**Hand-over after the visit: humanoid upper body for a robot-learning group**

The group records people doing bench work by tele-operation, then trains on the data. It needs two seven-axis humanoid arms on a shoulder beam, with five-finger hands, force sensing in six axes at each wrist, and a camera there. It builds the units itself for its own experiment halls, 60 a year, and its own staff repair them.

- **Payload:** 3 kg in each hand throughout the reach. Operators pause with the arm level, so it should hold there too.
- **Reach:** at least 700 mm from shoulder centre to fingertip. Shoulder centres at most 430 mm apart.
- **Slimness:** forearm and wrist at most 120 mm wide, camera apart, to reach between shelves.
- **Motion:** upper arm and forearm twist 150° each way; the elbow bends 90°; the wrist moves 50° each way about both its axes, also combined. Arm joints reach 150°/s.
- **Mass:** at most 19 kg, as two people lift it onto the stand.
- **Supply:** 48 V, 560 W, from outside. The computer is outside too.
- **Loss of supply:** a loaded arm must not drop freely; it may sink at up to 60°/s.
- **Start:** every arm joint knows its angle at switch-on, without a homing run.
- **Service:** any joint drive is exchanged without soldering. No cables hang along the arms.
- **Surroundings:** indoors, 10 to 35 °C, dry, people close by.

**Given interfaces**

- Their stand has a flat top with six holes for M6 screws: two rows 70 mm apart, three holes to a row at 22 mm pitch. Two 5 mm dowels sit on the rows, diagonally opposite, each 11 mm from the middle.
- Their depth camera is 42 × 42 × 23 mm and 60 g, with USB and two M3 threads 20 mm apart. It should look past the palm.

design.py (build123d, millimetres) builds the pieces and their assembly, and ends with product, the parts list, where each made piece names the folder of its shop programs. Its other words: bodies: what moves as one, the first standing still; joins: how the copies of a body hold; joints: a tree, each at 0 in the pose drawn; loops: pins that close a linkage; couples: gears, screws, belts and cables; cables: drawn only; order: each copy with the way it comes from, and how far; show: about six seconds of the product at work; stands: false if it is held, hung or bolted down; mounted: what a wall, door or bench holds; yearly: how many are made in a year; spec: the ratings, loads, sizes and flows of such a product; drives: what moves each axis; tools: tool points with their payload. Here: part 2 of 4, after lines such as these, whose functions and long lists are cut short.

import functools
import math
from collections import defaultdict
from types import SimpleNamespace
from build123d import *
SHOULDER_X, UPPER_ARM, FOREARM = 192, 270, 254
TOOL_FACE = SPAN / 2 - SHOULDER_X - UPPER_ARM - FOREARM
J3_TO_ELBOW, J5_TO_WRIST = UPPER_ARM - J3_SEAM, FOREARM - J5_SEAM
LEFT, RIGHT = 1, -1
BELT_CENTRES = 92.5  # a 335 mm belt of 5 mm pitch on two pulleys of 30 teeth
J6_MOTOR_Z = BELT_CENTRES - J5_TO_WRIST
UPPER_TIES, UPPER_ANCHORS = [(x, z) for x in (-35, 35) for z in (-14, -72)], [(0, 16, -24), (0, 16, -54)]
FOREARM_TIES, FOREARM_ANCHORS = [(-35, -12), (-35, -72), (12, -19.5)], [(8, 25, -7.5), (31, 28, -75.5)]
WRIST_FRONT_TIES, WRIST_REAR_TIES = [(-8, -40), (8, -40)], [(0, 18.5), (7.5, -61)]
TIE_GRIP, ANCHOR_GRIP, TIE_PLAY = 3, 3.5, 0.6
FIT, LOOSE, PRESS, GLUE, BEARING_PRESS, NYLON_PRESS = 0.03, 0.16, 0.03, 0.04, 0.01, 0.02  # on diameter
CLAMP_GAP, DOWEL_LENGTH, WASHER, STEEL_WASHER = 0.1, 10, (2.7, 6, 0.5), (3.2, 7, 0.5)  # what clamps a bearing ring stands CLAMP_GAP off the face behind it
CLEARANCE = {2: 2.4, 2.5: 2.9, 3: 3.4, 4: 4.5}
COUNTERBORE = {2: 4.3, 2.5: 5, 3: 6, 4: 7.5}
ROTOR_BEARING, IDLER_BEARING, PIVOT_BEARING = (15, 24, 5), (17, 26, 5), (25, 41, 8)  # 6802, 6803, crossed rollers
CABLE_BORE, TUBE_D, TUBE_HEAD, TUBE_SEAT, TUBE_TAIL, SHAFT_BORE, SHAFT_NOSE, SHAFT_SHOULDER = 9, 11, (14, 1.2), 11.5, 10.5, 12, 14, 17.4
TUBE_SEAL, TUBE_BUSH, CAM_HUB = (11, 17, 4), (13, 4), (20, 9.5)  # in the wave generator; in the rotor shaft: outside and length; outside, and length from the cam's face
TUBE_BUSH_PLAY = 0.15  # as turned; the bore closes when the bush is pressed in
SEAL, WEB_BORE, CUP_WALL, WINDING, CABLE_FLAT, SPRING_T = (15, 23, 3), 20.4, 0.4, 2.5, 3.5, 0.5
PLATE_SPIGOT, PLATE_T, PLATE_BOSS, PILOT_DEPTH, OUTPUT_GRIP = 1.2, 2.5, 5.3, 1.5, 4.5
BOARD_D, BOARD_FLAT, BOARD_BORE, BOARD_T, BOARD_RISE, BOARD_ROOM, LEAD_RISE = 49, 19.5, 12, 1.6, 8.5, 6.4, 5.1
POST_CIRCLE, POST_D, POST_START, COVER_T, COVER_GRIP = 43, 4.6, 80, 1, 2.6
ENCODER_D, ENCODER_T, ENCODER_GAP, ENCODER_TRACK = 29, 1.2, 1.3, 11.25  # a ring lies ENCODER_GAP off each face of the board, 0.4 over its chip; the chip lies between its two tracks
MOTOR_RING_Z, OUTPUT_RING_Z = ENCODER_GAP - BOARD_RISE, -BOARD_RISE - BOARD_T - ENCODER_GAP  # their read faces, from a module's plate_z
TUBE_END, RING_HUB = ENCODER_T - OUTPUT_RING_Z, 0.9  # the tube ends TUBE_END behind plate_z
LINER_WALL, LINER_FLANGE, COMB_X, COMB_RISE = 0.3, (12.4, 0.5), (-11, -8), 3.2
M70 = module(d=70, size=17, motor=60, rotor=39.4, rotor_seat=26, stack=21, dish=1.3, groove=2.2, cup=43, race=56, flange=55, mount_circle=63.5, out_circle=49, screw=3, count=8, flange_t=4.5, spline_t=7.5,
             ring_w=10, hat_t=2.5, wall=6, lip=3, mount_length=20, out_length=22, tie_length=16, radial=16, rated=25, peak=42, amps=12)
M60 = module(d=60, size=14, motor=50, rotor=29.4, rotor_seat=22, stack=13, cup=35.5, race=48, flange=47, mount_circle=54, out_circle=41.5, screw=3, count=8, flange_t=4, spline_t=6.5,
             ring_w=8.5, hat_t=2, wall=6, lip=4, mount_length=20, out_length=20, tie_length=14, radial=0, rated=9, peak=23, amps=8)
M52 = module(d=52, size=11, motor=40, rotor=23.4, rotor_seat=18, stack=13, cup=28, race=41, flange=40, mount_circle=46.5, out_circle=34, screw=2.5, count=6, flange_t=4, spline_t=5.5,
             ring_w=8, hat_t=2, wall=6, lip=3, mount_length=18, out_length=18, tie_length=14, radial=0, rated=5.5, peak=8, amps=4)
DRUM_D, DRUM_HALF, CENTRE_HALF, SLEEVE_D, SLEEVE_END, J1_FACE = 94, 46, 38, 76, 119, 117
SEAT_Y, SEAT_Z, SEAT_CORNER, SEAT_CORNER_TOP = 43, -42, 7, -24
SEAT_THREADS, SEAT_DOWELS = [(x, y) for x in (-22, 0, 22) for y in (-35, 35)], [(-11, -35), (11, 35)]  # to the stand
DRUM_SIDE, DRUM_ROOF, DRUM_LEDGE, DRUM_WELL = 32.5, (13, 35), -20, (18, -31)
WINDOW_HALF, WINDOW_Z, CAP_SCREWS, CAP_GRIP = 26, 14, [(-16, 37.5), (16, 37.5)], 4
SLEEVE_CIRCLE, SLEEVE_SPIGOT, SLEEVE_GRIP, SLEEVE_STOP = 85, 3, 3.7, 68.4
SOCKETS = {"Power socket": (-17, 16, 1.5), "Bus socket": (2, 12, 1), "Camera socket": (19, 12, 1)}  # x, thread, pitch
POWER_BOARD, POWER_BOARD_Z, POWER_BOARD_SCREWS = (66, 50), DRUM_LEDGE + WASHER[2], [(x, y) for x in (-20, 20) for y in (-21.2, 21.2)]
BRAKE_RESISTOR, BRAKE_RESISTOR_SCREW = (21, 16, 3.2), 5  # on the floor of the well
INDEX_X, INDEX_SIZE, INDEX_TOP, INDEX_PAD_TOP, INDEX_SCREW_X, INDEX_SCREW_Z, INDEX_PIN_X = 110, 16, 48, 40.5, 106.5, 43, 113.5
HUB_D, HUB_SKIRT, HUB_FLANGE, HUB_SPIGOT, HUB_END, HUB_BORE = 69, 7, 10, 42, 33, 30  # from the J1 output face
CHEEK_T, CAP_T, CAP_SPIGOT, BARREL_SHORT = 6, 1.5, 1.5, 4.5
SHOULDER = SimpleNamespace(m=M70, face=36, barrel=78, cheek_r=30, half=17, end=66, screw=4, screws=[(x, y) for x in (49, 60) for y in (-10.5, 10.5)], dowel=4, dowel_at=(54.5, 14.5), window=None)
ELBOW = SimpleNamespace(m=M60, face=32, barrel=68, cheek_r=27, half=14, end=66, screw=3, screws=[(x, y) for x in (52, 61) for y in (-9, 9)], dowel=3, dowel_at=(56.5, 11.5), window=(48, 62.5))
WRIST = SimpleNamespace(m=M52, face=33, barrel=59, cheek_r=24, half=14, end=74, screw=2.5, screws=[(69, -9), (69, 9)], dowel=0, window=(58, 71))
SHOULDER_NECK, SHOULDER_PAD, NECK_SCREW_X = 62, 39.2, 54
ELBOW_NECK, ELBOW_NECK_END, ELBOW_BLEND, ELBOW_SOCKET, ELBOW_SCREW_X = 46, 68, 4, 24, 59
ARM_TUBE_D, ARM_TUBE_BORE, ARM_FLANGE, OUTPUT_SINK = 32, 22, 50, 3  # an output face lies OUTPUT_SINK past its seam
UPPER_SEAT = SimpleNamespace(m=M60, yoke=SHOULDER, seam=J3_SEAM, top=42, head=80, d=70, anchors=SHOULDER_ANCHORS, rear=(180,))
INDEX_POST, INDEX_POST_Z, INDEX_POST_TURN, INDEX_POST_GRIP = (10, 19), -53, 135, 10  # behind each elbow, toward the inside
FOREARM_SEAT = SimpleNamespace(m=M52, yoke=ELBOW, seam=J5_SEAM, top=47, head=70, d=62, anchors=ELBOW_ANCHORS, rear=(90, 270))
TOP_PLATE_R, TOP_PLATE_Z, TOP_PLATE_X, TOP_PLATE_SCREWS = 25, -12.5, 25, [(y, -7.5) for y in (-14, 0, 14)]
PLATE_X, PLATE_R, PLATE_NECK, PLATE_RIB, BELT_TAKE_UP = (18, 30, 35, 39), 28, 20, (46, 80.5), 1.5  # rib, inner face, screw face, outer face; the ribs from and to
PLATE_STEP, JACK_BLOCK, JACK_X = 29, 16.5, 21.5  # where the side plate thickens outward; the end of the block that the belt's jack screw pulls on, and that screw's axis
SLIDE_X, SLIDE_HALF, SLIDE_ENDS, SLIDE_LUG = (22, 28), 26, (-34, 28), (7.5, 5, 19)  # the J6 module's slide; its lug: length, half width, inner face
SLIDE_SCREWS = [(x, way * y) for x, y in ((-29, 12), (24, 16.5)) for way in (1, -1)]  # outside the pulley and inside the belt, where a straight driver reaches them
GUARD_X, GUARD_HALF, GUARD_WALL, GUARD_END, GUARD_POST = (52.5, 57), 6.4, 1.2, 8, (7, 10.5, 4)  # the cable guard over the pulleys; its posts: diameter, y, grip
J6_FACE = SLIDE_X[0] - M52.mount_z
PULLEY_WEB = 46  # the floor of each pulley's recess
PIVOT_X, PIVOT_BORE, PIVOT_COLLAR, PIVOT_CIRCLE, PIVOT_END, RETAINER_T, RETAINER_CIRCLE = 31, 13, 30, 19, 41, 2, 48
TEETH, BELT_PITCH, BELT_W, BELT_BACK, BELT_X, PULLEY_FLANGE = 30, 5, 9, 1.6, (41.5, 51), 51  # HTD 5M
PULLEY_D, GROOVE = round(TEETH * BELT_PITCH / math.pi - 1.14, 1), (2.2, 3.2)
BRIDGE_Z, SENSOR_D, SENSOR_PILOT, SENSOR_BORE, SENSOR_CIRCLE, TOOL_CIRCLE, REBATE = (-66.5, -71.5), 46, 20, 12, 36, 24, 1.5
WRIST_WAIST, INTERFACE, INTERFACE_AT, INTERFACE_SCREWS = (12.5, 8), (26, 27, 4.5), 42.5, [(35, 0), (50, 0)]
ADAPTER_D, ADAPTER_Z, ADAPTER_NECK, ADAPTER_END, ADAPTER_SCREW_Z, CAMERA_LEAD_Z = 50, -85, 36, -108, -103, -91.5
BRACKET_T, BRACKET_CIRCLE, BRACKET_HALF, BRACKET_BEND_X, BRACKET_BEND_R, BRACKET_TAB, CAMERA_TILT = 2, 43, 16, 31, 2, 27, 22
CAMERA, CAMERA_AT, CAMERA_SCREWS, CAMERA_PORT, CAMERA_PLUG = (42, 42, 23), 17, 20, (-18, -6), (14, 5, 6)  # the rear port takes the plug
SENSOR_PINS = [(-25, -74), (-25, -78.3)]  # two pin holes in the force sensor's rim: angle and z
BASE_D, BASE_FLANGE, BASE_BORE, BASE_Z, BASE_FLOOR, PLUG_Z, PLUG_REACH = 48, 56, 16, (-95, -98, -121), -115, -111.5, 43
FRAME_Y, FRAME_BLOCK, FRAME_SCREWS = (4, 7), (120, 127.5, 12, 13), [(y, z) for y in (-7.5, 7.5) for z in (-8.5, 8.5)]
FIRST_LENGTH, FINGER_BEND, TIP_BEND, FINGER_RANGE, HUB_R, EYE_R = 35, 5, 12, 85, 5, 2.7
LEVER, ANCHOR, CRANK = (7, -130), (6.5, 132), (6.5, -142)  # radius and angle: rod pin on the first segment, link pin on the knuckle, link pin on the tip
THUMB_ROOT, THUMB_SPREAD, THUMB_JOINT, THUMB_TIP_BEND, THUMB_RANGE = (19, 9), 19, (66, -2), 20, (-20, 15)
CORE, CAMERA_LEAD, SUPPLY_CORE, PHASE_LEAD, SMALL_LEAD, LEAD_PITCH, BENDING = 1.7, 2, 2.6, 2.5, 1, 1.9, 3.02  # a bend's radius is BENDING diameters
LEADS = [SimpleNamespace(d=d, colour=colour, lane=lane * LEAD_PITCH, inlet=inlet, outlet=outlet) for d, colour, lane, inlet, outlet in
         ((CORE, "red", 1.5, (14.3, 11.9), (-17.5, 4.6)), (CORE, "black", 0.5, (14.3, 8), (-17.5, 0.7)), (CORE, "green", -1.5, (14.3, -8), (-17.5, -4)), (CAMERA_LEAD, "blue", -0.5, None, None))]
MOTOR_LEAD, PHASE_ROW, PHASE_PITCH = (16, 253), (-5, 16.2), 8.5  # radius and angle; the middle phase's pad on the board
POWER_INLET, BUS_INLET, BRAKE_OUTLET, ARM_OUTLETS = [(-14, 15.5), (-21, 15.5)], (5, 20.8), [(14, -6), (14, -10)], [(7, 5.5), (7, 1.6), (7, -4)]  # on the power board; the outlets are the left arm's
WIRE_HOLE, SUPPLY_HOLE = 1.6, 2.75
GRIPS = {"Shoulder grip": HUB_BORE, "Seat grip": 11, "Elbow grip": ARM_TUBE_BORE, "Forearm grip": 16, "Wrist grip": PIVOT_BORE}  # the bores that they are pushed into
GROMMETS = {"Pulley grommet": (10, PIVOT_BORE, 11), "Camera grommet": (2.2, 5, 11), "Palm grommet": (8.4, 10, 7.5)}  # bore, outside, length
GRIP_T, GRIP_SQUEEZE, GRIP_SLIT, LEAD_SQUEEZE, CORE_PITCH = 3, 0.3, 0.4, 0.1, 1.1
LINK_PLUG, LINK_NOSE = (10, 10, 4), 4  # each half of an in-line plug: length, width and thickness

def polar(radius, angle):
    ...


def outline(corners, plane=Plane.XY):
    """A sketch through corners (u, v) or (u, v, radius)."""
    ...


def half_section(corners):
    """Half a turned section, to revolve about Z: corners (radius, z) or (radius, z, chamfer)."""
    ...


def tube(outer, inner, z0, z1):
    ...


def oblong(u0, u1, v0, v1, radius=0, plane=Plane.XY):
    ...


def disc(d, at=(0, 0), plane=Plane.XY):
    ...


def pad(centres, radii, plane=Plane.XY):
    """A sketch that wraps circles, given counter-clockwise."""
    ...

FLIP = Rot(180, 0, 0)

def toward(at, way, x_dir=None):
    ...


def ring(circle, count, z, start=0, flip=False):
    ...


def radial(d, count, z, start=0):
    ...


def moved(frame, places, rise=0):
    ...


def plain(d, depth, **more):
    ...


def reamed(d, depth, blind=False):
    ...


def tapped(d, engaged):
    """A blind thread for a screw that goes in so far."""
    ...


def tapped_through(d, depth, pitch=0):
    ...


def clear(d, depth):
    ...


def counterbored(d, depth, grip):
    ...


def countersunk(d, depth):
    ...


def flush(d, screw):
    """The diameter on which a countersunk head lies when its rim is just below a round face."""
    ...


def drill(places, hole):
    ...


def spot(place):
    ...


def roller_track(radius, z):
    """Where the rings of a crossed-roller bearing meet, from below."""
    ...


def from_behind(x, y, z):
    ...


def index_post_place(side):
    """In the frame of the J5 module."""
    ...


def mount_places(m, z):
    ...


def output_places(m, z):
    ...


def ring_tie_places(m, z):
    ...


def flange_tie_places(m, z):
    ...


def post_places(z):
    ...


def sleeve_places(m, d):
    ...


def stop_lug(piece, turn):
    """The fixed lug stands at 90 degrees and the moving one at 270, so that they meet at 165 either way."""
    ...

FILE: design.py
def make_tube_bush():
    """Centres the output tube's free end, next to its encoder ring."""
    (outside, length), bore = TUBE_BUSH, (TUBE_D + TUBE_BUSH_PLAY) / 2
    with BuildPart() as bush:
        revolve(half_section([(bore, 0), (outside / 2 + PRESS, 0), (outside / 2 + PRESS, length, 0.3), (bore, length, 0.3)]), Axis.Z)
    return bush.part


def make_output_flange(m):
    r, pilot, back, (head, deep) = (m.flange - FIT) / 2, (m.cup + 0.6 - FIT) / 2, m.spline_z - 0.8, TUBE_HEAD
    with BuildPart() as flange:
        revolve(half_section([(head / 2 + 0.1, 0), (r, 0, 0.4), (r, m.spline_z), (pilot, m.spline_z), (pilot, back, 0.3), (TUBE_SEAT / 2, back), (TUBE_SEAT / 2, -deep, 0.3), (head / 2 + 0.1, -deep)]), Axis.Z)
        drill(output_places(m, 0), clear(m.screw, m.flange_t))
        drill(flange_tie_places(m, 0), countersunk(2, m.flange_t))
    return flange.part


def make_output_tube(m):
    """Takes the output angle back through the board, and shields the harness from the rotor. Its head squares it in the flange, and a shoulder sets the ring's gap."""
    (head, deep), seat, front, r = TUBE_HEAD, (TUBE_SEAT + PRESS) / 2, m.spline_z - 0.8, TUBE_D / 2
    tail, shoulder, back = (TUBE_TAIL - GLUE) / 2, m.plate_z + OUTPUT_RING_Z + RING_HUB, m.plate_z - TUBE_END
    with BuildPart() as sleeve:
        revolve(half_section([(CABLE_BORE / 2, 0), (head / 2, 0), (head / 2, -deep), (seat, -deep), (seat, front + 0.6), (r, front), (r, shoulder), (tail, shoulder), (tail, back, 0.3), (CABLE_BORE / 2, back)]), Axis.Z)
    return sleeve.part


def make_bore_liner(m):
    """Keeps the twisting harness off the tube and its edges."""
    (flange, rim), r, back = LINER_FLANGE, (CABLE_BORE - GLUE) / 2, m.plate_z - TUBE_END - 0.2
    with BuildPart() as liner:
        revolve(half_section([(r - LINER_WALL, back), (r, back), (r, 0), (flange / 2, 0), (flange / 2, rim), (r - LINER_WALL, rim, 0.3)]), Axis.Z)
    return liner.part


def board_outline(d, plane):
    return plane * (disc(d) - oblong(BOARD_FLAT + (d - BOARD_D) / 2, d, -d, d))


def drive_wire_spots():
    """On the board, outside the encoder rings: 48 V and 0 V in, the same out, then the three phases."""
    x, y = PHASE_ROW
    return [*((u, -v) for u, v in [lead.inlet for lead in LEADS[:2]] + [lead.outlet for lead in LEADS[:2]]), *((x + k * PHASE_PITCH, y) for k in (-1, 0, 1))]


def make_drive_board():
    """Its top looks away from the motor."""
    with BuildPart() as board:
        extrude(board_outline(BOARD_D, Plane.XY), BOARD_T)
        drill([Pos(0, 0, BOARD_T)], plain(BOARD_BORE, BOARD_T))
        drill(moved(FLIP, post_places(-BOARD_T)), plain(2.2, BOARD_T))
        drill([Pos(x, y, BOARD_T) for x, y in drive_wire_spots()], plain(WIRE_HOLE, BOARD_T))
    return board.part


def make_module_cover():
    """Its comb grips the three leads that leave the board, so that their twist ends short of it."""
    top, places = BOARD_ROOM + COVER_T, moved(FLIP, post_places(0))
    with BuildPart() as cover:
        extrude(board_outline(BOARD_D + 1, Plane.XY), top)
        extrude(board_outline(BOARD_D - 1, Plane.XY), BOARD_ROOM, mode=Mode.SUBTRACT)
        extrude(oblong(12, BOARD_D, -14, 10.2, 1), top, mode=Mode.SUBTRACT)
        extrude([place * disc(6.4) for place in places], top)
        comb = Plane.XY.offset(COMB_RISE)
        extrude(oblong(*COMB_X, -2.8 * LEAD_PITCH, 2.8 * LEAD_PITCH, 0, comb), top - COMB_RISE)
        half, (plus, minus, bus) = (CORE - LEAD_SQUEEZE) / 2, (-lead.lane for lead in LEADS[:3])
        extrude([oblong(*COMB_X, y0 - half, y1 + half, 0, comb) for y0, y1 in ((plus, minus), (bus, bus))], LEAD_RISE + CORE / 2 - COMB_RISE, mode=Mode.SUBTRACT)
        drill(moved(Pos(0, 0, top), places), counterbored(2, top, COVER_GRIP))
        drill([Pos(0, 0, top)], plain(BOARD_BORE + 2, COVER_T))
    return cover.part


def make_stator(m):
    top, bore = m.motor_z - 0.3, m.rotor + 0.6
    with BuildPart() as stator:
        revolve(half_section([(bore / 2, top - WINDING), ((m.motor - GLUE) / 2, top - WINDING, 0.3), ((m.motor - GLUE) / 2, top - m.stack + WINDING), (bore / 2, top - m.stack + WINDING)]), Axis.Z)
        inner, outer = bore / 2 + 1, m.motor / 2 - 2.5
        coil = [(inner, -0.22 * inner), (outer, -0.22 * outer), (outer, 0.22 * outer), (inner, 0.22 * inner)]
        extrude([Rot(0, 0, 20 + 30 * k) * outline(coil, Plane.XY.offset(top)) for k in range(12)], -m.stack)
    return stator.part


def make_rotor(m):
    """The magnets, on a steel hub that ends short of the rear bearing."""
    top, bore, back = m.motor_z - WINDING, m.rotor_seat / 2, m.plate_z + PLATE_SPIGOT + 0.8
    end = top - m.stack + 2 * WINDING - 0.6
    with BuildPart() as rotor:
        revolve(half_section([(bore, top, 0.3), (m.rotor / 2, top), (m.rotor / 2, end), (bore + 1.7, end), (bore + 1.7, back), (bore, back)]), Axis.Z)
    return rotor.part


def make_flexspline(m):
    """Its teeth, and those of the circular spline, are left undrawn"""
    cup, rim = m.cup / 2, m.spline_z - 1.2
    with BuildPart() as hat:
        revolve(half_section([(cup - CUP_WALL, rim), (cup, rim), (cup, m.hat_z), (m.d / 2 - 0.2, m.hat_z), (m.d / 2 - 0.2, m.housing_z), (m.race / 2, m.housing_z, 0.3),
                              (m.race / 2, m.hat_z - CUP_WALL), (cup - CUP_WALL, m.hat_z - CUP_WALL)]), Axis.Z)
        drill(mount_places(m, m.hat_z), clear(m.screw, m.hat_t))
        drill(ring_tie_places(m, m.hat_z), clear(2, m.hat_t))
    return hat.part


def make_wave_generator(m):
    """The oval cam in its thin ball bearing, with a seat for the tube seal and a hub behind; drawn round"""
    r, top, bottom, nose = m.cup / 2 - CUP_WALL - 0.05, m.spline_z - 1.2, m.ring_z - 0.3, SHAFT_NOSE / 2
    (_, seal, deep), (hub, length) = TUBE_SEAL, CAM_HUB
    with BuildPart() as cam:
        revolve(half_section([(nose, top - deep), (seal / 2, top - deep), (seal / 2, top, 0.3), (r - 3, top), (r - 3, top - 0.6), (r - 1, top - 0.6), (r - 1, top), (r, top), (r, bottom), (r - 1, bottom), (r - 1, bottom + 0.6),
                              (r - 3, bottom + 0.6), (r - 3, bottom), (hub / 2, bottom), (hub / 2, top - length), (nose, top - length, 0.2)]), Axis.Z)
    return cam.part


def make_circular_spline(m):
    with BuildPart() as spline:
        revolve(half_section([(m.cup / 2 + 0.3, m.spline_z, 0.2), (m.flange / 2 - 0.1, m.spline_z), (m.flange / 2 - 0.1, m.ring_z), (m.cup / 2 + 0.3, m.ring_z)]), Axis.Z)
        drill(output_places(m, m.spline_z), clear(m.screw, m.spline_t))
        drill(flange_tie_places(m, m.spline_z), clear(2, m.spline_t))
    return spline.part


def make_output_bearing_inner(m):
    r, bottom = m.race / 2 - 0.05, m.ring_z - m.ring_w
    with BuildPart() as inner:
        revolve(half_section([(m.cup / 2 + 0.5, bottom), (r, bottom), *roller_track(r, m.mount_z - m.ring_w / 2), (r, m.ring_z), (m.cup / 2 + 0.5, m.ring_z)]), Axis.Z)
        drill(output_places(m, m.ring_z), tapped_through(m.screw, m.ring_w))
        drill(flange_tie_places(m, m.ring_z), tapped_through(2, m.ring_w))
    return inner.part


def make_output_bearing_outer(m):
    r = (m.d - FIT) / 2
    with BuildPart() as outer:
        revolve(half_section([(m.race / 2, m.hat_z), *roller_track(m.race / 2, m.mount_z - m.ring_w / 2), (m.race / 2, m.mount_z), (r, m.mount_z, 0.4), (r, m.hat_z)]), Axis.Z)
        drill(mount_places(m, m.mount_z), clear(m.screw, m.ring_w))
        drill(ring_tie_places(m, m.mount_z), countersunk(2, m.ring_w))
    return outer.part


def make_shaft_seal(bore, outside, width):
    with BuildPart() as seal:
        revolve(half_section([(bore / 2 + 0.01, 0), (outside / 2, 0, 0.3), (outside / 2, width), (outside / 2 - 1, width), (outside / 2 - 1, 1), (bore / 2 + 1, 1), (bore / 2 + 1, 2), (bore / 2 + 0.01, 2)]), Axis.Z)
    return seal.part


def make_wave_spring():
    """Drawn flat, at its working height"""
    with BuildPart() as spring:
        revolve(tube(ROTOR_BEARING[1] - 0.7, WEB_BORE + 0.4, 0, SPRING_T), Axis.Z)
    return spring.part


def make_motor_encoder_ring():
    """Its steel hub stops on the rear bearing's inner ring."""
    bore, stop, back = ROTOR_BEARING[0] / 2, PLATE_SPIGOT - ROTOR_BEARING[2], MOTOR_RING_Z + ENCODER_T
    with BuildPart() as magnet:
        revolve(half_section([(bore, stop, 0.3), (bore + 1.3, stop), (bore + 1.3, back), (ENCODER_D / 2, back), (ENCODER_D / 2, MOTOR_RING_Z), (bore, MOTOR_RING_Z)]), Axis.Z)
    return magnet.part


def make_output_encoder_ring():
    bore, stop = TUBE_TAIL / 2, OUTPUT_RING_Z + RING_HUB
    with BuildPart() as magnet:
        revolve(half_section([(bore, stop), (bore + 1.2, stop), (bore + 1.2, OUTPUT_RING_Z), (ENCODER_D / 2, OUTPUT_RING_Z), (ENCODER_D / 2, -TUBE_END), (bore, -TUBE_END)]), Axis.Z)
    return magnet.part


# ---------------------------------------------------------------- Beam
def socket_place(name):
    return from_behind(SOCKETS[name][0], SEAT_Y, -2)


def sleeve_screw_places(z):
    return ring(SLEEVE_CIRCLE, 8, z, 22.5)


def drum_outline():
    return disc(DRUM_D, plane=Plane.YZ) - oblong(SEAT_Y, DRUM_D, -DRUM_D, DRUM_D, 0, Plane.YZ)


def make_centre_beam():
    """The drum with its seat for the stand, cut away above to take the power board."""
    (well, floor), (roof_y, roof_z) = DRUM_WELL, DRUM_ROOF
    room = [(well, floor, 6.5), (well, DRUM_LEDGE), (DRUM_SIDE, DRUM_LEDGE, 6.5), (DRUM_SIDE, WINDOW_Z + 4, 10), (roof_y, roof_z, 12)]
    with BuildPart() as beam:
        extrude(drum_outline(), CENTRE_HALF, both=True)
        extrude(oblong(-SEAT_Y, SEAT_Y, SEAT_Z, 0, 0, Plane.YZ), CENTRE_HALF, both=True)
        fillet([e for e in beam.edges().filter_by(Axis.X) if abs(math.hypot(e.center().Y, e.center().Z) - DRUM_D / 2) < 0.01 and e.center().Z < -1], 9)
        extrude(outline([*room, *((-y, *rest) for y, *rest in room[::-1])], Plane.YZ), CENTRE_HALF, both=True, mode=Mode.SUBTRACT)
        extrude(oblong(-WINDOW_HALF, WINDOW_HALF, -DRUM_D, DRUM_D, 0, Plane.XY.offset(WINDOW_Z)), DRUM_D, mode=Mode.SUBTRACT)
        for way in (1, -1):
            corner = [(CENTRE_HALF - SEAT_CORNER - 6, -SEAT_Y - 6), (CENTRE_HALF + 6, -SEAT_Y - 6), (CENTRE_HALF + 6, SEAT_CORNER + 6 - SEAT_Y)]
            extrude(outline([(way * x, y) for x, y in corner], Plane.XY.offset(SEAT_CORNER_TOP)), -DRUM_D, mode=Mode.SUBTRACT)
            end = toward((way * CENTRE_HALF, 0, 0), (way, 0, 0), (0, 0, 1))
            add(end * Solid.revolve(half_section([(0, 0), (SLEEVE_D / 2 + 0.4, 0), (SLEEVE_D / 2, -0.4), (SLEEVE_D / 2, -SLEEVE_SPIGOT - 0.5), (0, -SLEEVE_SPIGOT - 0.5)]), 360, Axis.Z), mode=Mode.SUBTRACT)
            drill(moved(end, sleeve_screw_places(0)), tapped(4, 10 - SLEEVE_GRIP))
        drill([Pos(x, y, SEAT_Z) * FLIP for x, y in SEAT_THREADS], tapped(6, 9))
        drill([Pos(x, y, SEAT_Z) * FLIP for x, y in SEAT_DOWELS], reamed(5, 8, blind=True))
        drill([Pos(x, y, WINDOW_Z) for x, y in CAP_SCREWS], tapped(3, 8 - CAP_GRIP))
        drill([Pos(x, y, DRUM_LEDGE) for x, y in POWER_BOARD_SCREWS], tapped(2.5, 6 - BOARD_T))
        drill([Pos(-BRAKE_RESISTOR_SCREW, 0, floor)], tapped(3, 8 - BRAKE_RESISTOR[2]))
        for name, (_, d, pitch) in SOCKETS.items():
            drill([socket_place(name)], tapped_through(d, SEAT_Y - DRUM_SIDE, pitch))
    return beam.part


def make_beam_cap():
    with BuildPart() as cap:
        extrude(drum_outline() & oblong(-DRUM_D, DRUM_D, WINDOW_Z, DRUM_D, 0, Plane.YZ), WINDOW_HALF - 0.1, both=True)
        extrude(disc(DRUM_D - 7, plane=Plane.YZ) & oblong(-DRUM_SIDE, DRUM_SIDE, 0, DRUM_D, 0, Plane.YZ), WINDOW_HALF - 3, both=True, mode=Mode.SUBTRACT)
        drill([Pos(x, y, WINDOW_Z + 30) for x, y in CAP_SCREWS], counterbored(3, 30, CAP_GRIP))
    return cap.part


J1_CLOCK = Rot(0, 0, 180 + 180 / M70.radial)  # the cable flat looks down, and a screw looks forward


def sleeve_spot(x, turn=0, radius=SLEEVE_D / 2):
    return radial(2 * radius, 1, x - J1_FACE, turn)[0]


def make_sleeve():
    """Drawn in the frame of its J1 module, with x upward."""
    r, bore, wall = SLEEVE_D / 2, M70.d / 2, (SLEEVE_D - M70.d) / 2
    end, flange, joint = SLEEVE_END - J1_FACE, DRUM_HALF - J1_FACE, CENTRE_HALF - J1_FACE
    with BuildPart() as sleeve:
        revolve(half_section([(bore, end, 0.6), (r, end, 0.8), (r, flange), (DRUM_D / 2, flange, 0.4), (DRUM_D / 2, joint), (r - FIT / 2, joint), (r - FIT / 2, joint - SLEEVE_SPIGOT, 0.5),
                              (SLEEVE_STOP / 2, joint - SLEEVE_SPIGOT, 0.5), (SLEEVE_STOP / 2, M70.rim_z), (bore, M70.rim_z)]), Axis.Z)
        stop_lug("Sleeve", 90)
        drill(sleeve_screw_places(flange), counterbored(4, DRUM_HALF - CENTRE_HALF, SLEEVE_GRIP))
        drill(moved(J1_CLOCK, sleeve_places(M70, flush(SLEEVE_D, 2.5))), countersunk(2.5, wall + 0.5))
        drill([sleeve_spot(INDEX_SCREW_X)], tapped_through(3, wall + 0.5))
        drill([sleeve_spot(INDEX_X, 180)], tapped_through(2.5, wall + 0.5))
        drill([sleeve_spot(INDEX_PIN_X)], plain(4.2, wall + 0.5))
    return sleeve.part


def saddle(top):
    """A block with cut corners that sits on the sleeve; x runs along the beam."""
    half, cut = INDEX_SIZE / 2, 2
    extrude(outline([(u * x, v * y) for u, v, turn in ((1, 1, 1), (-1, 1, -1), (-1, -1, 1), (1, -1, -1)) for x, y in ((half, half - cut), (half - cut, half))[::turn]], Plane.XY.offset(top)), SLEEVE_D / 2 - 2 - top)
    extrude(disc(SLEEVE_D, plane=Plane.YZ), INDEX_SIZE, both=True, mode=Mode.SUBTRACT)


def make_index_block():
    """A 4 mm setting pin drops through it into the shoulder hub when J1 stands at zero"""
    with BuildPart() as block:
        saddle(INDEX_TOP)
        drill([Pos(INDEX_SCREW_X - INDEX_X, 0, INDEX_TOP)], counterbored(3, 11, 11 - INDEX_TOP + INDEX_SCREW_Z))
        drill([Pos(INDEX_PIN_X - INDEX_X, 0, INDEX_TOP)], reamed(4, 11))
    return block.part


def make_sleeve_pad():
    with BuildPart() as block:
        saddle(INDEX_PAD_TOP)
        drill([Pos(0, 0, INDEX_PAD_TOP)], countersunk(2.5, 3.5))
    return block.part


def power_wire_spots():
    """On the board: 48 V and 0 V out to the left arm and to the right, then the brake resistor's two leads."""
    return [*((side * x, side * y) for side in (LEFT, RIGHT) for x, y in ARM_OUTLETS[:2]), *BRAKE_OUTLET]


def make_power_board():
    with BuildPart() as board:
        extrude(oblong(-POWER_BOARD[0] / 2, POWER_BOARD[0] / 2, -POWER_BOARD[1] / 2, POWER_BOARD[1] / 2, 2), BOARD_T)
        drill([Pos(x, y, BOARD_T) for x, y in POWER_BOARD_SCREWS], plain(2.7, BOARD_T))
        drill([Pos(x, y, BOARD_T) for x, y in power_wire_spots()], plain(WIRE_HOLE, BOARD_T))
        drill([Pos(x, y, BOARD_T) for x, y in POWER_INLET], plain(SUPPLY_HOLE, BOARD_T))
    return board.part


def make_brake_resistor():
    length, width, height = BRAKE_RESISTOR
    with BuildPart() as resistor:
        extrude(oblong(-length / 2, length / 2, -width / 2, width / 2, 0.8), height)
        drill([Pos(-BRAKE_RESISTOR_SCREW, 0, height)], clear(3, height))
    return resistor.part


def link_section(inset, x):
    """One corner is cut off, as the key."""
    y, z = (size / 2 - inset for size in LINK_PLUG[1:])
    return outline([(-y, -z), (y, -z), (y, z - 1), (y - 1, z), (-y, z)], Plane.YZ.offset(x))


def make_link_plug():
    """The two halves meet at the origin; contacts and latch are left undrawn"""
    with BuildPart() as plug:
        extrude(link_section(0, 0), LINK_PLUG[0])
        extrude(link_section(0.65, 0), -LINK_NOSE)
    return plug.part


def make_link_socket():
    with BuildPart() as socket:
        extrude(link_section(0, 0), -LINK_PLUG[0])
        extrude(link_section(0.6, 0), -LINK_NOSE - 0.2, mode=Mode.SUBTRACT)
    return socket.part


def make_socket(d):
    with BuildPart() as socket:
        revolve(half_section([(0, -12), (d / 2, -12, 0.6), (d / 2, 0), (d / 2 + 1.3, 0), (d / 2 + 1.3, 3, 0.4), (d / 2, 3), (d / 2, 11, 0.5), (d / 2 - 1.2, 11), (d / 2 - 1.2, 4), (0, 4)]), Axis.Z)
        extrude([place * disc(d / 10) for place in ring(d / 2.4, 4, 4)], 5.5)
        extrude(oblong(-0.7, 0.7, d / 2 - 2.2, d / 2 - 0.6, 0, Plane.XY.offset(4)), 6)
    return socket.part


# ---------------------------------------------------------------- Yokes
NECK = Rot(0, 90, 0)  # turns z into a barrel's +x


def output_z(yoke):
    return yoke.face + PILOT_DEPTH


def barrel_back(yoke):
    return BARREL_SHORT - yoke.face


def idler_cap_places(yoke, z):
    return ring(max(yoke.barrel - 4, yoke.m.d + 3.4), 4, z, 45, flip=True)


def barrel_outline(yoke):
    return disc(yoke.barrel, plane=Plane.XY.offset(barrel_back(yoke)))


def barrel_with_pad(piece, yoke, reach, half, blend):
    height = yoke.face - 1 - barrel_back(yoke)
    extrude(barrel_outline(yoke), height)
    extrude(oblong(0, reach, -half, half, 0, Plane.XY.offset(barrel_back(yoke))), height)
    fillet([e for e in piece.edges().filter_by(Axis.Z) if abs(abs(e.center().Y) - half) < 0.01 and e.center().X < reach - 0.1], blend)

def bore_barrel(yoke):
    """The module slides in from the back, up to the lip that it is screwed to"""
    m, back, front = yoke.m, barrel_back(yoke), yoke.face - 1
    r, lip, mount = m.d / 2, m.race / 2 + 0.3, output_z(yoke) + m.mount_z
    revolve(half_section([(0, back), (r + 0.3, back), (r, back + 0.3), (r, mount), (lip, mount), (lip, mount + m.lip), (r + 0.2, mount + m.lip), (r + 0.2, front), (0, front)]), Axis.Z, mode=Mode.SUBTRACT)
    drill(mount_places(m, mount + m.lip), clear(m.screw, m.lip))
    drill(idler_cap_places(yoke, back), tapped(2, 6 - CAP_T))


def bore_neck(end, socket, depth, passage):
    revolve(NECK * half_section([(0, end), (socket / 2 + 0.4, end), (socket / 2, end - 0.4), (socket / 2, end - depth), (passage / 2, end - depth), (passage / 2, 20), (0, 20)]), Axis.X, mode=Mode.SUBTRACT)


def neck_screw_places(d, x):
    return moved(NECK, radial(d, 4, x, 45))


def make_shoulder_hub():
    r, spigot = HUB_D / 2, (HUB_SPIGOT - FIT) / 2
    with BuildPart() as hub:
        revolve(half_section([(M70.flange / 2, 0), (M70.flange / 2, -HUB_SKIRT, 0.5), (r, -HUB_SKIRT, 0.5), (r, HUB_FLANGE, 1), (spigot, HUB_FLANGE), (spigot, HUB_END, 0.5), (HUB_BORE / 2, HUB_END, 0.5), (HUB_BORE / 2, 0, 0.5)]), Axis.Z)
        stop_lug("Shoulder hub", 270)
        drill(output_places(M70, HUB_FLANGE), counterbored(3, HUB_FLANGE, OUTPUT_GRIP))
        drill(radial(2 * spigot, 4, SHOULDER_X - J1_FACE - NECK_SCREW_X, 45), tapped_through(4, spigot - HUB_BORE / 2 + 0.5))
        drill([sleeve_spot(INDEX_PIN_X, 0, r)], reamed(4, r - M70.flange / 2 + 0.5))
    return hub.part


def make_shoulder_carrier():
    end = SHOULDER_X - J1_FACE - HUB_FLANGE
    with BuildPart() as carrier:
        barrel_with_pad(carrier, SHOULDER, SHOULDER_PAD, SHOULDER_NECK / 2 + 0.5, 9)
        extrude([disc(16, (SHOULDER_PAD + 2, way * (SHOULDER_NECK / 2 + 2.5)), Plane.XY.offset(SHOULDER.face - 3)) for way in (1, -1)], 2, mode=Mode.SUBTRACT)  # the corners pass the shell
        extrude(disc(SHOULDER_NECK, plane=Plane.YZ), end)
        bore_barrel(SHOULDER)
        bore_neck(end, HUB_SPIGOT, HUB_END - HUB_FLANGE + 0.3, HUB_BORE)
        drill(neck_screw_places(flush(SHOULDER_NECK, 4), NECK_SCREW_X), countersunk(4, (SHOULDER_NECK - HUB_SPIGOT) / 2 + 0.5))
    return carrier.part


def make_elbow_carrier():
    with BuildPart() as carrier:
        extrude(Rot(0, 0, 180) * barrel_outline(ELBOW), ELBOW.face - 1 - barrel_back(ELBOW))
        extrude(Rot(20, 0, 0) * disc(ELBOW_NECK, plane=Plane.YZ), ELBOW_NECK_END)
        fillet([e for e in carrier.edges() if e.geom_type not in (GeomType.LINE, GeomType.CIRCLE)], ELBOW_BLEND)
        bore_barrel(ELBOW)
        bore_neck(ELBOW_NECK_END, ARM_TUBE_D, ELBOW_SOCKET, ARM_TUBE_BORE)
        drill(neck_screw_places(ELBOW_NECK, ELBOW_SCREW_X), countersunk(4, (ELBOW_NECK - ARM_TUBE_D) / 2 + 0.5))
    return carrier.part


def pivot_screw_places(z):
    return ring(PIVOT_CIRCLE, 6, z, 30)


def make_wrist_carrier():
    """The J7 barrel, with the hollow J6 pivot on its side."""
    journal, end = (PIVOT_BEARING[0] + BEARING_PRESS) / 2, PIVOT_END - CLAMP_GAP
    with BuildPart() as carrier:
        barrel_with_pad(carrier, WRIST, PLATE_X[1] - 0.3, PIVOT_COLLAR / 2 + 1, 6.5)
        revolve(NECK * half_section([(0, 20), (PIVOT_COLLAR / 2, 20), (PIVOT_COLLAR / 2, PIVOT_X), (journal, PIVOT_X), (journal, end, 0.4), (0, end)]), Axis.X)
        bore_barrel(WRIST)
        drill([NECK * Pos(0, 0, end)], plain(PIVOT_BORE, end - 24))
        drill(moved(NECK, pivot_screw_places(end)), tapped(2.5, 5))
    return carrier.part


def make_idler_cap(yoke):
    """Closes the barrel's back and carries the idler bearing"""
    back, pilot, stub = barrel_back(yoke), (yoke.m.d - FIT) / 2, (IDLER_BEARING[0] + BEARING_PRESS) / 2
    end = -yoke.face - IDLER_BEARING[2]
    with BuildPart() as cap:
        revolve(half_section([(5, back + 0.5, 0.4), (pilot - 2.5, back + 0.5), (pilot - 2.5, back + CAP_SPIGOT), (pilot, back + CAP_SPIGOT, 0.4), (pilot, back), (yoke.barrel / 2, back), (yoke.barrel / 2, back - CAP_T, 0.3), (16, back - CAP_T), (14, 1 - yoke.face),
                              (stub + 1.3, 1 - yoke.face), (stub + 1.3, -yoke.face), (stub, -yoke.face), (stub, end, 0.4), (5, end, 0.4)]), Axis.Z)
        drill(idler_cap_places(yoke, back - CAP_T), clear(2, CAP_T))
    return cap.part


def cheek_screw_places(yoke):
    return [Pos(x, y, CHEEK_T) for x, y in yoke.screws]


def dowel_spots(yoke):
    """Two dowels take the joint's torque from the drive cheek into the seat"""
    x, y = yoke.dowel_at
    return [(x, -y), (x, y)]


def cheek(yoke, waist):
    """The plate that both cheeks start from; its inner face lies at z = 0."""
    r = yoke.cheek_r
    if yoke is WRIST:
        edge = [(yoke.end, yoke.half, 4), (61, yoke.half, 4), (61 - 1.5 * (yoke.half - waist) - 3, waist, 6), (2 * r - math.sqrt(3) * waist, waist, 8), (r * math.tan(math.radians(15)), r, r), (-r, r, r)]
        extrude(outline([*edge, *((x, -y, radius) for x, y, radius in edge[::-1])]), CHEEK_T)
        extrude(oblong(-BRIDGE_Z[0] - FIT, -BRIDGE_Z[1] + FIT, -r, r), REBATE, mode=Mode.SUBTRACT)
    else:
        extrude(pad([(0, 0), (yoke.end - 3, 3 - yoke.half), (yoke.end - 3, yoke.half - 3)], [r, 3, 3]), CHEEK_T)
    drill(cheek_screw_places(yoke), countersunk(yoke.screw, CHEEK_T))


def recess(d, depth, bore):
    revolve(half_section([(0, 0), (d / 2 + 0.3, 0), (d / 2, 0.3), (d / 2, depth), (bore / 2, depth), (bore / 2, CHEEK_T), (0, CHEEK_T)]), Axis.Z, mode=Mode.SUBTRACT)


def cable_window(yoke):
    extrude(oblong(*yoke.window, -4.5, 4.5, 2.5), CHEEK_T, mode=Mode.SUBTRACT)


def wrist_tie_places(ties, z):
    return [Pos(-down, -across, z) for across, down in ties]


def make_drive_cheek(yoke):
    with BuildPart() as plate:
        cheek(yoke, WRIST_WAIST[0])
        recess(yoke.m.flange, PILOT_DEPTH, 18)
        drill(output_places(yoke.m, CHEEK_T), clear(yoke.m.screw, CHEEK_T))
        if yoke.window:
            cable_window(yoke)
        if yoke.dowel:
            drill([Pos(x, y, CHEEK_T) for x, y in dowel_spots(yoke)], reamed(yoke.dowel, CHEEK_T))
        if yoke is WRIST:
            drill([place * FLIP for place in wrist_tie_places(WRIST_FRONT_TIES, 0)], plain(2.4, CHEEK_T, bore=4.6, bore_depth=2))
    return plate.part


def make_idler_cheek(yoke):
    with BuildPart() as plate:
        cheek(yoke, WRIST_WAIST[1])
        recess(IDLER_BEARING[1], IDLER_BEARING[2], IDLER_BEARING[1] - 3)
        if yoke is WRIST:
            extrude(oblong(62.5, yoke.window[1], -3, 3, 2.5), CHEEK_T, mode=Mode.SUBTRACT)
            drill(wrist_tie_places(WRIST_REAR_TIES, CHEEK_T), tapped_through(2.5, CHEEK_T))
            drill([Pos(x, y, CHEEK_T) for x, y in INTERFACE_SCREWS], tapped_through(2, CHEEK_T))
    return plate.part


def seat_dowel_places(seat):
    return [toward((seat.yoke.face, y, x - seat.seam - OUTPUT_SINK), (1, 0, 0)) for x, y in dowel_spots(seat.yoke)]


def make_seat(seat):
    """The tube that holds J3 or J5 and joins the two cheeks above it; drawn in its module's frame"""
    m, yoke, face = seat.m, seat.yoke, seat.seam + OUTPUT_SINK
    top, ledge, end, lip = seat.top - face, yoke.end - face, m.mount_z + m.lip, m.race / 2 + 0.3
    with BuildPart() as sleeve:
        revolve(half_section([(lip, end, 0.3), (seat.d / 2, end, 0.6), (seat.d / 2, ledge + 3), (seat.head / 2, ledge + 3, 0.6), (seat.head / 2, top, 0.6), (m.d / 2, top, 0.6), (m.d / 2, m.mount_z), (lip, m.mount_z)]), Axis.Z)
        for way in (1, -1):
            extrude(oblong(way * yoke.face, way * seat.head, -seat.head, seat.head, 0, Plane.XY.offset(ledge)), top - ledge, mode=Mode.SUBTRACT)
            drill([toward((way * yoke.face, y, x - face), (way, 0, 0)) for x, y in yoke.screws], tapped_through(yoke.screw, yoke.face - m.d / 2 + 3.5))
        drill(seat_dowel_places(seat), reamed(yoke.dowel, DOWEL_LENGTH / 2, blind=True))
        stop_lug("Upper arm seat" if seat is UPPER_SEAT else "Forearm seat", 90)
        drill(mount_places(m, end), clear(m.screw, m.lip))
        drill(radial(seat.head, 1, m.lead_z), plain(GRIPS["Seat grip"], (seat.head - m.d) / 2 + 1.5))
        drill([radial(seat.d, 1, -z - face, turn)[0] for _, _, z in seat.anchors for turn in seat.rear], tapped_through(3, (seat.d - m.d) / 2 + 0.5))
        if seat is FOREARM_SEAT:
            drill([index_post_place(side) for side in (LEFT, RIGHT)], tapped_through(3, (seat.head - m.d) / 2 + 0.5))
    return sleeve.part


def make_index_post():
    """A gauge rests on it when the elbow's zero is set"""
    d, length = INDEX_POST
    with BuildPart() as post:
        revolve(half_section([(CLEARANCE[3] / 2, 0), (d / 2, 0, 0.3), (d / 2, length, 1), (COUNTERBORE[3] / 2, length), (COUNTERBORE[3] / 2, INDEX_POST_GRIP), (CLEARANCE[3] / 2, INDEX_POST_GRIP)]), Axis.Z)
    return post.part


def make_upper_arm_tube():
    """Drawn in the frame of the J3 output"""
    r, bore, end = (ARM_TUBE_D - FIT) / 2, ARM_TUBE_BORE / 2, J3_TO_ELBOW - OUTPUT_SINK - ELBOW_NECK_END + ELBOW_SOCKET
    with BuildPart() as arm:
        revolve(half_section([(bore, 0, 0.5), (M60.flange / 2, 0), (M60.flange / 2, -PILOT_DEPTH, 0.3), (ARM_FLANGE / 2, -PILOT_DEPTH, 0.3), (ARM_FLANGE / 2, OUTPUT_GRIP, 0.5), (r, OUTPUT_GRIP), (r, end, 0.6), (bore, end, 0.5)]), Axis.Z)
        stop_lug("Upper arm tube", 270)
        drill(output_places(M60, OUTPUT_GRIP), clear(3, OUTPUT_GRIP))
        drill(radial(2 * r, 4, J3_TO_ELBOW - OUTPUT_SINK - ELBOW_SCREW_X, 45), tapped_through(4, r - bore + 0.5))
        drill([radial(2 * r, 1, -z - OUTPUT_SINK, 180)[0] for _, _, z in UPPER_ANCHORS], tapped_through(3, r - bore + 0.5))
    return arm.part


# ---------------------------------------------------------------- Forearm and wrist
def make_forearm_top_plate():
    """Drawn in the frame of the J5 output, with x toward the side plate"""
    r, bottom = TOP_PLATE_R, -TOP_PLATE_Z - OUTPUT_SINK
    x, y, z = FOREARM_ANCHORS[0]
    with BuildPart() as plate:
        extrude(outline([(-r, -r, r), (TOP_PLATE_X, -r, 2), (TOP_PLATE_X, r, 2), (-r, r, r)], Plane.XY.offset(-PILOT_DEPTH)), bottom + PILOT_DEPTH)
        pilot, bore = M52.flange / 2, GRIPS["Forearm grip"] / 2
        revolve(half_section([(0, -PILOT_DEPTH), (pilot + 0.3, -PILOT_DEPTH), (pilot, 0.3 - PILOT_DEPTH), (pilot, 0), (bore, 0), (bore, bottom), (0, bottom)]), Axis.Z, mode=Mode.SUBTRACT)
        stop_lug("Forearm top plate", 270)
        drill(output_places(M52, bottom), counterbored(2.5, bottom, OUTPUT_GRIP))
        drill([toward((TOP_PLATE_X, across, -down - OUTPUT_SINK), (1, 0, 0)) for across, down in TOP_PLATE_SCREWS], tapped(4, 8))
        drill([toward((x, way * y, -z - OUTPUT_SINK), (0, way, 0)) for way in (1, -1)], tapped(3, 8 - ANCHOR_GRIP))
    return plate.part


def retainer_places(z):
    return ring(RETAINER_CIRCLE, 6, z, 0)


def take_up(d, at, z):
    return oblong(at[0] - d / 2 - BELT_TAKE_UP, at[0] + d / 2 + BELT_TAKE_UP, at[1] - d / 2, at[1] + d / 2, d / 2, Plane.XY.offset(z))


def guard_places(z):
    return [Pos(J5_TO_WRIST - BELT_CENTRES / 2, way * GUARD_POST[1], z) for way in (1, -1)]


def jack_place(down):
    return toward((down, 0, JACK_X), (-1, 0, 0))


def make_side_plate():
    """Carries the J6 module's slide between two ribs, and the wrist pivot. x runs down the forearm and z outward."""
    (rib, inner, screws), outer, motor, top, bed = PLATE_X[:3], PLATE_X[3] - CLAMP_GAP, -J6_MOTOR_Z, OUTPUT_SINK - PILOT_DEPTH, SLIDE_X[1]
    edge = [(J5_TO_WRIST + PLATE_R, PLATE_R, PLATE_R), (motor - 8, PLATE_R, 20), (motor - 22, PLATE_NECK, 10), (top, PLATE_NECK, 2)]
    x, y, z = FOREARM_ANCHORS[1]
    with BuildPart() as plate:
        extrude(outline([*edge, *((u, -v, radius) for u, v, radius in edge[::-1])], Plane.XY.offset(rib)), outer - rib)
        for start, end, level, depth in ((PLATE_RIB[1], 200, inner, -20), (JACK_BLOCK, PLATE_RIB[0], bed, -20), (0, PLATE_STEP, screws, 10), (0, -TOP_PLATE_Z, TOP_PLATE_X, -20)):
            extrude(oblong(start, end, -40, 40, 0, Plane.XY.offset(level)), depth, mode=Mode.SUBTRACT)
        extrude(oblong(JACK_BLOCK, 200, -SLIDE_HALF - 0.1, SLIDE_HALF + 0.1, 0, Plane.XY.offset(bed)), -20, mode=Mode.SUBTRACT)
        extrude([take_up(M52.flange + 2.8, (motor, 0), bed), *(take_up(CLEARANCE[3], (motor + u, v), bed) for u, v in SLIDE_SCREWS)], 20, mode=Mode.SUBTRACT)
        seat = PIVOT_BEARING[1] / 2
        add(Pos(J5_TO_WRIST, 0) * Solid.revolve(half_section([(0, inner), (seat - 2, inner), (seat - 2, PIVOT_X), (seat, PIVOT_X), (seat, outer - 0.4), (seat + 0.4, outer), (0, outer)]), 360, Axis.Z), mode=Mode.SUBTRACT)
        drill(moved(Pos(J5_TO_WRIST, 0), retainer_places(outer)), tapped(2.5, 6 - RETAINER_T))
        drill(guard_places(outer), tapped(2.5, 8 - GUARD_POST[2]))
        drill([Pos(-down, across, screws) for across, down in TOP_PLATE_SCREWS], countersunk(4, screws - TOP_PLATE_X))
        drill([jack_place(-TOP_PLATE_Z)], countersunk(2.5, JACK_BLOCK + TOP_PLATE_Z))
        drill([toward((-z, way * y, x), (0, way, 0)) for way in (1, -1)], tapped(3, 8 - ANCHOR_GRIP))
    return plate.part


def make_motor_slide():
    """Carries the J6 module; the jack screw draws it up the forearm to tension the belt"""
    (back, face), (top, bottom), (length, half, lug), bore, relief = SLIDE_X, SLIDE_ENDS, SLIDE_LUG, M52.flange / 2 + 0.25, M52.race / 2 + 0.3
    edge = [(bottom, SLIDE_HALF - 6, 3), (16, SLIDE_HALF, 8), (-12, SLIDE_HALF, 8), (top, SLIDE_HALF - 10, 3)]
    with BuildPart() as slide:
        extrude(outline([*edge, *((u, -v, radius) for u, v, radius in edge[::-1])], Plane.XY.offset(back)), face - back)
        extrude(oblong(top, top + length, -half, half, 0, Plane.XY.offset(lug)), back - lug)
        revolve(half_section([(0, back), (relief, back), (relief, back + 1), (bore, back + 1), (bore, face), (0, face)]), Axis.Z, mode=Mode.SUBTRACT)
        drill(mount_places(M52, face), countersunk(M52.screw, face - back))
        drill([Pos(x, y, face) for x, y in SLIDE_SCREWS], tapped_through(3, face - back))
        drill([jack_place(top)], tapped(2.5, 5))
    return slide.part


def make_cable_guard():
    """A trough that carries the leads and their plug over both pulleys"""
    (under, top), (d, _, grip), foot = GUARD_X, GUARD_POST, PLATE_X[3] - CLAMP_GAP
    start, end, posts = GUARD_END - J6_MOTOR_Z, J5_TO_WRIST - GUARD_END, [spot(place)[:2] for place in guard_places(0)]
    with BuildPart() as guard:
        extrude(oblong(start, end, -GUARD_HALF, GUARD_HALF, 1, Plane.XY.offset(under)), top - under)
        extrude(pad(posts, [d / 2, d / 2], Plane.XY.offset(foot)), under + GUARD_WALL - foot)
        extrude(oblong(start, end, GUARD_WALL - GUARD_HALF, GUARD_HALF - GUARD_WALL, 0, Plane.XY.offset(under + GUARD_WALL)), top - under, mode=Mode.SUBTRACT)
        drill(guard_places(under + GUARD_WALL), counterbored(2.5, under + GUARD_WALL - foot, grip))
    return guard.part


def make_pivot_retainer():
    with BuildPart() as retainer:
        revolve(half_section([(PIVOT_BEARING[1] / 2 - 2, 0), (PLATE_R - 0.3, 0), (PLATE_R - 0.3, RETAINER_T, 0.3), (PIVOT_BEARING[1] / 2 - 2, RETAINER_T, 0.3)]), Axis.Z)
        drill(retainer_places(RETAINER_T), countersunk(2.5, RETAINER_T))
    return retainer.part


def make_pivot_bearing(inner):
    """The rollers are left undrawn"""
    bore, outside, width = PIVOT_BEARING
    track = (bore + outside) / 4 - 0.05 * inner
    with BuildPart() as race:
        back = (bore if inner else outside) / 2
        revolve(half_section([(back, 0, 0.3), (track, 0), *roller_track(track, width / 2), (track, width), (back, width, 0.3)]), Axis.Z)
    return race.part


def pulley_teeth(z0, z1):
    """HTD 5M grooves."""
    r, (deep, wide) = PULLEY_D / 2, GROOVE
    extrude([Rot(0, 0, 360 * k / TEETH) * oblong(r - deep, r + 3, -wide / 2, wide / 2, wide / 2, Plane.XY.offset(z0)) for k in range(TEETH)], z1 - z0, mode=Mode.SUBTRACT)


def make_drive_pulley():
    """Flanged on the inner side"""
    (near, far), r, pilot, bore = BELT_X, PULLEY_D / 2, M52.flange / 2, PIVOT_BORE / 2
    with BuildPart() as pulley:
        revolve(half_section([(bore, J6_FACE, 0.4), (pilot, J6_FACE), (pilot, J6_FACE - 1, 0.3), (pilot + 1, J6_FACE - 1), (pilot + 1, near - 1), (PULLEY_FLANGE / 2, near - 1), (PULLEY_FLANGE / 2, near), (r, near),
                              (r, far + 1), (13, far + 1, 0.5), (13, PULLEY_WEB), (bore, PULLEY_WEB, 1)]), Axis.Z)
        pulley_teeth(near, far + 1)
        drill(output_places(M52, far + 1), counterbored(2.5, far + 1 - J6_FACE, OUTPUT_GRIP))
    return pulley.part


def make_wrist_pulley():
    """Flanged on the outer side; its hub clamps the pivot bearing's inner ring"""
    (near, far), r, pilot, bore = BELT_X, PULLEY_D / 2, (PIVOT_BEARING[0] + FIT + BEARING_PRESS) / 2, PIVOT_BORE / 2
    with BuildPart() as pulley:
        revolve(half_section([(bore, PIVOT_END, 0.4), (pilot, PIVOT_END), (pilot, PLATE_X[3], 0.3), (PIVOT_COLLAR / 2, PLATE_X[3], 0.3), (PIVOT_COLLAR / 2, near), (r, near), (r, far), (PULLEY_FLANGE / 2, far),
                              (PULLEY_FLANGE / 2, far + 1), (16, far + 1, 0.5), (16, PULLEY_WEB), (bore, PULLEY_WEB, 1)]), Axis.Z)
        pulley_teeth(near, far)
        drill(pivot_screw_places(PULLEY_WEB), clear(2.5, PULLEY_WEB - PIVOT_END))
    return pulley.part


def make_belt():
    """The teeth that sit in the pulleys are left undrawn"""
    r, plane = PULLEY_D / 2 + 0.01, Plane.XY.offset((sum(BELT_X) - BELT_W) / 2)
    with BuildPart() as belt:
        extrude(oblong(-r - BELT_BACK, BELT_CENTRES + r + BELT_BACK, -r - BELT_BACK, r + BELT_BACK, r + BELT_BACK, plane), BELT_W)
        extrude(oblong(-r, BELT_CENTRES + r, -r, r, r, plane), BELT_W, mode=Mode.SUBTRACT)
        extrude([disc(3, (BELT_CENTRES / 2 + BELT_PITCH * k, way * (r - 0.5)), plane) for k in range(-6, 7) for way in (1, -1)], BELT_W)
    return belt.part


def sensor_places(z):
    return ring(SENSOR_CIRCLE, 4, z, 45)


def tool_places(z):
    return ring(TOOL_CIRCLE, 4, z, 45, flip=True)


def make_tool_bridge():
    (top, bottom), reach = BRIDGE_Z, WRIST.face + REBATE
    with BuildPart() as bridge:
        extrude([disc(SENSOR_D, plane=Plane.XY.offset(bottom)), oblong(-WRIST.half, WRIST.half, -reach, reach, 0, Plane.XY.offset(bottom))], top - bottom)
        fillet([e for e in bridge.edges().filter_by(Axis.Z) if abs(abs(e.center().X) - WRIST.half) < 0.01 and abs(e.center().Y) < reach - 1], 6.5)
        revolve(half_section([(0, top), (SENSOR_PILOT / 2, top), (SENSOR_PILOT / 2, bottom + 0.3), (SENSOR_PILOT / 2 + 0.3, bottom), (0, bottom)]), Axis.Z, mode=Mode.SUBTRACT)
        extrude(oblong(-4.5, 4.5, -reach, reach, 0, Plane.XY.offset(top)), -3.3, mode=Mode.SUBTRACT)  # the harness groove
        drill(sensor_places(top), countersunk(3, top - bottom))
        drill([toward((across, way * reach, -down), (0, way, 0)) for down, across in WRIST.screws for way in (1, -1)], tapped(WRIST.screw, 10 - CHEEK_T + REBATE))
    return bridge.part


def make_force_sensor():
    top, r = BRIDGE_Z[1], (SENSOR_D - FIT) / 2
    with BuildPart() as sensor:
        revolve(half_section([(SENSOR_BORE / 2, top + 1), ((SENSOR_PILOT - FIT) / 2, top + 1, 0.3), ((SENSOR_PILOT - FIT) / 2, top), (r, top, 0.3), (r, -TOOL_FACE, 0.3), (SENSOR_BORE / 2, -TOOL_FACE)]), Axis.Z)
        drill(sensor_places(top), tapped_through(3, 6.5))
        drill(tool_places(-TOOL_FACE), tapped_through(3, 6.5))
        drill([radial(2 * r, 1, z, turn)[0] for turn, z in SENSOR_PINS], plain(2, 2))
    return sensor.part


def make_sensor_interface():
    length, width, height = INTERFACE
    with BuildPart() as box:
        extrude(oblong(INTERFACE_AT - length / 2, INTERFACE_AT + length / 2, -width / 2, width / 2, 2), height)
        drill([Pos(x, y, height) for x, y in INTERFACE_SCREWS], counterbored(2, height, 2))
    return box.part


def bracket_places(z):
    """One screw stands at the root of the tab."""
    return ring(BRACKET_CIRCLE, 3, z, 60, flip=True)


def hand_screw_places(d):
    """The camera covers the fourth side."""
    return radial(d, 4, ADAPTER_SCREW_Z, -90)[:3]


def make_hand_adapter():
    """Drawn on the left arm; the camera lies toward -x."""
    r, neck, top = ADAPTER_D / 2, (ADAPTER_NECK - FIT) / 2, -TOOL_FACE
    with BuildPart() as adapter:
        revolve(half_section([(7, top, 0.5), (SENSOR_D / 2, top), (SENSOR_D / 2, top + 1, 0.3), (r, top + 1, 0.3), (r, ADAPTER_Z, 0.3), (neck, ADAPTER_Z), (neck, ADAPTER_END, 0.5), (7, ADAPTER_END, 0.5)]), Axis.Z)
        drill(tool_places(ADAPTER_END), counterbored(3, top - ADAPTER_END, 5))
        drill(bracket_places(ADAPTER_Z), tapped_through(2.5, top - ADAPTER_Z))
        drill(hand_screw_places(2 * neck), tapped_through(3, neck - 6.5))
        drill(radial(2 * neck, 1, CAMERA_LEAD_Z, 180), plain(GROMMETS["Camera grommet"][1], neck - 6))
    return adapter.part


BRACKET_TAB_AT = Pos(-BRACKET_BEND_X, 0, ADAPTER_Z + BRACKET_BEND_R) * Rot(0, CAMERA_TILT, 0) * Pos(0, 0, -BRACKET_BEND_R - BRACKET_T)  # the tab's underside, where the bend ends


def camera_screw_places(z):
    return [Pos(-CAMERA_AT, way * CAMERA_SCREWS / 2, z) for way in (1, -1)]


def bracket_ring(plane):
    return plane * (pad([(0, 0), (1 - BRACKET_BEND_X, BRACKET_HALF - 1), (1 - BRACKET_BEND_X, 1 - BRACKET_HALF)], [ADAPTER_D / 2 + 1, 1, 1]) + oblong(-BRACKET_BEND_X, 0, -BRACKET_HALF, BRACKET_HALF) - disc(ADAPTER_NECK + 0.5))


def bracket_tab():
    return outline([(0, BRACKET_HALF), (-BRACKET_TAB, BRACKET_HALF, 3), (-BRACKET_TAB, -BRACKET_HALF, 3), (0, -BRACKET_HALF)])


def make_camera_bracket():
    under = ADAPTER_Z - BRACKET_T
    with BuildPart() as bracket:
        extrude(bracket_ring(Plane.XY.offset(under)), BRACKET_T)
        revolve(oblong(-BRACKET_HALF, BRACKET_HALF, under, ADAPTER_Z, 0, Plane.YZ.offset(-BRACKET_BEND_X)), Axis((-BRACKET_BEND_X, 0, ADAPTER_Z + BRACKET_BEND_R), (0, 1, 0)), CAMERA_TILT)
        extrude(BRACKET_TAB_AT * bracket_tab(), BRACKET_T)
        drill(bracket_places(under), clear(2.5, BRACKET_T))
        drill(moved(BRACKET_TAB_AT, camera_screw_places(BRACKET_T)), clear(3, BRACKET_T))
    return bracket.part


def camera_port(way):
    """Its y looks out of the camera's side."""
    return Pos(CAMERA_PORT[0], way * CAMERA[1] / 2, CAMERA_PORT[1]) * Rot(90 - 90 * way, 0, 0)


def make_camera():
    length, width, height = CAMERA
    with BuildPart() as camera:
        extrude(oblong(-CAMERA_AT - length / 2 - 1, length / 2 - CAMERA_AT - 1, -width / 2, width / 2, 4), -height)
        extrude([disc(9, (-CAMERA_AT - 1, way * 9), Plane.XY.offset(-height)) for way in (1, -1)], 0.8, mode=Mode.SUBTRACT)
        extrude([camera_port(way) * oblong(-5, 5, -1, 1, 0.9, Plane.XZ) for way in (1, -1)], 1.2, both=True, mode=Mode.SUBTRACT)
        drill(camera_screw_places(0), tapped_through(3, 5))
    return camera.part


def make_camera_plug():
    """Its shell is drawn short"""
    length, reach, height = CAMERA_PLUG
    with BuildPart() as plug:
        extrude(oblong(-length / 2, length / 2, -height / 2, height / 2, 2, Plane.XZ), -reach)
        extrude(oblong(-5, 5, -1, 1, 0.9, Plane.XZ), 1.2)
    return plug.part


def make_grip(bore):
    """A slit rubber disc, clipped round the four leads where they enter a link"""
    width = CORE - LEAD_SQUEEZE
    half = LEADS[0].lane + width / 2
    with BuildPart() as grip:
        extrude(disc(bore + GRIP_SQUEEZE), GRIP_T)
        extrude([oblong(-width / 2, width / 2, -half, half, width / 2), oblong(0, bore, -GRIP_SLIT / 2, GRIP_SLIT / 2)], GRIP_T, mode=Mode.SUBTRACT)
    return grip.part


def plug_place():
    return radial(BASE_D, 1, PLUG_Z)[0]


def make_hand_base():
    (top, neck, bottom), r, bore = BASE_Z, BASE_D / 2, ADAPTER_NECK / 2
    with BuildPart() as base:
        revolve(half_section([(bore, top, 0.5), (BASE_FLANGE / 2, top, 0.4), (BASE_FLANGE / 2, neck, 0.4), (r, neck), (r, bottom, 1), (BASE_BORE / 2, bottom), (BASE_BORE / 2, BASE_FLOOR, 0.5), (bore - 1, BASE_FLOOR), (bore - 1, ADAPTER_END), (bore, ADAPTER_END)]), Axis.Z)
        extrude(oblong(-FRAME_BLOCK[2] - FIT, FRAME_BLOCK[2] + FIT, -r, r, 0, Plane.XY.offset(bottom)), -bottom - FRAME_BLOCK[0], mode=Mode.SUBTRACT)  # clocks the palm frame
        drill([Pos(x, y, BASE_FLOOR) for x, y in FRAME_SCREWS], clear(3, FRAME_BLOCK[0] + BASE_FLOOR))
        drill(hand_screw_places(flush(BASE_D, 3)), countersunk(3, r - bore + 0.5))
        drill([plug_place()], tapped_through(5, r - bore + 1.5, 0.5))
    return base.part


def make_service_plug():
    reach = PLUG_REACH - BASE_D / 2
    with BuildPart() as plug:
        revolve(half_section([(0, -6.5), (2.5, -6.5, 0.3), (2.5, 0), (3.2, 0), (3.2, 3, 0.4), (2.3, 3), (2.3, reach, 0.5), (0, reach)]), Axis.Z)
    return plug.part


# ---------------------------------------------------------------- Hand
# A finger is drawn with its knuckle pin along z at the origin, x toward its tip and y toward the palm.
FIRST_AT = Rot(0, 0, FINGER_BEND)
TIP_AT = FIRST_AT * Pos(FIRST_LENGTH, 0) * Rot(0, 0, TIP_BEND)
THUMB_AT = toward((THUMB_ROOT[0], 0, THUMB_ROOT[1]), (0, 1, 0), (math.sin(math.radians(THUMB_SPREAD)), 0, -math.cos(math.radians(THUMB_SPREAD))))  # on the swivel
THUMB_TIP_AT = Pos(*THUMB_JOINT) * Rot(0, 0, THUMB_TIP_BEND)
FINGER_LINK = [polar(*ANCHOR), tuple(spot(TIP_AT * Pos(*polar(*CRANK)))[:2])]
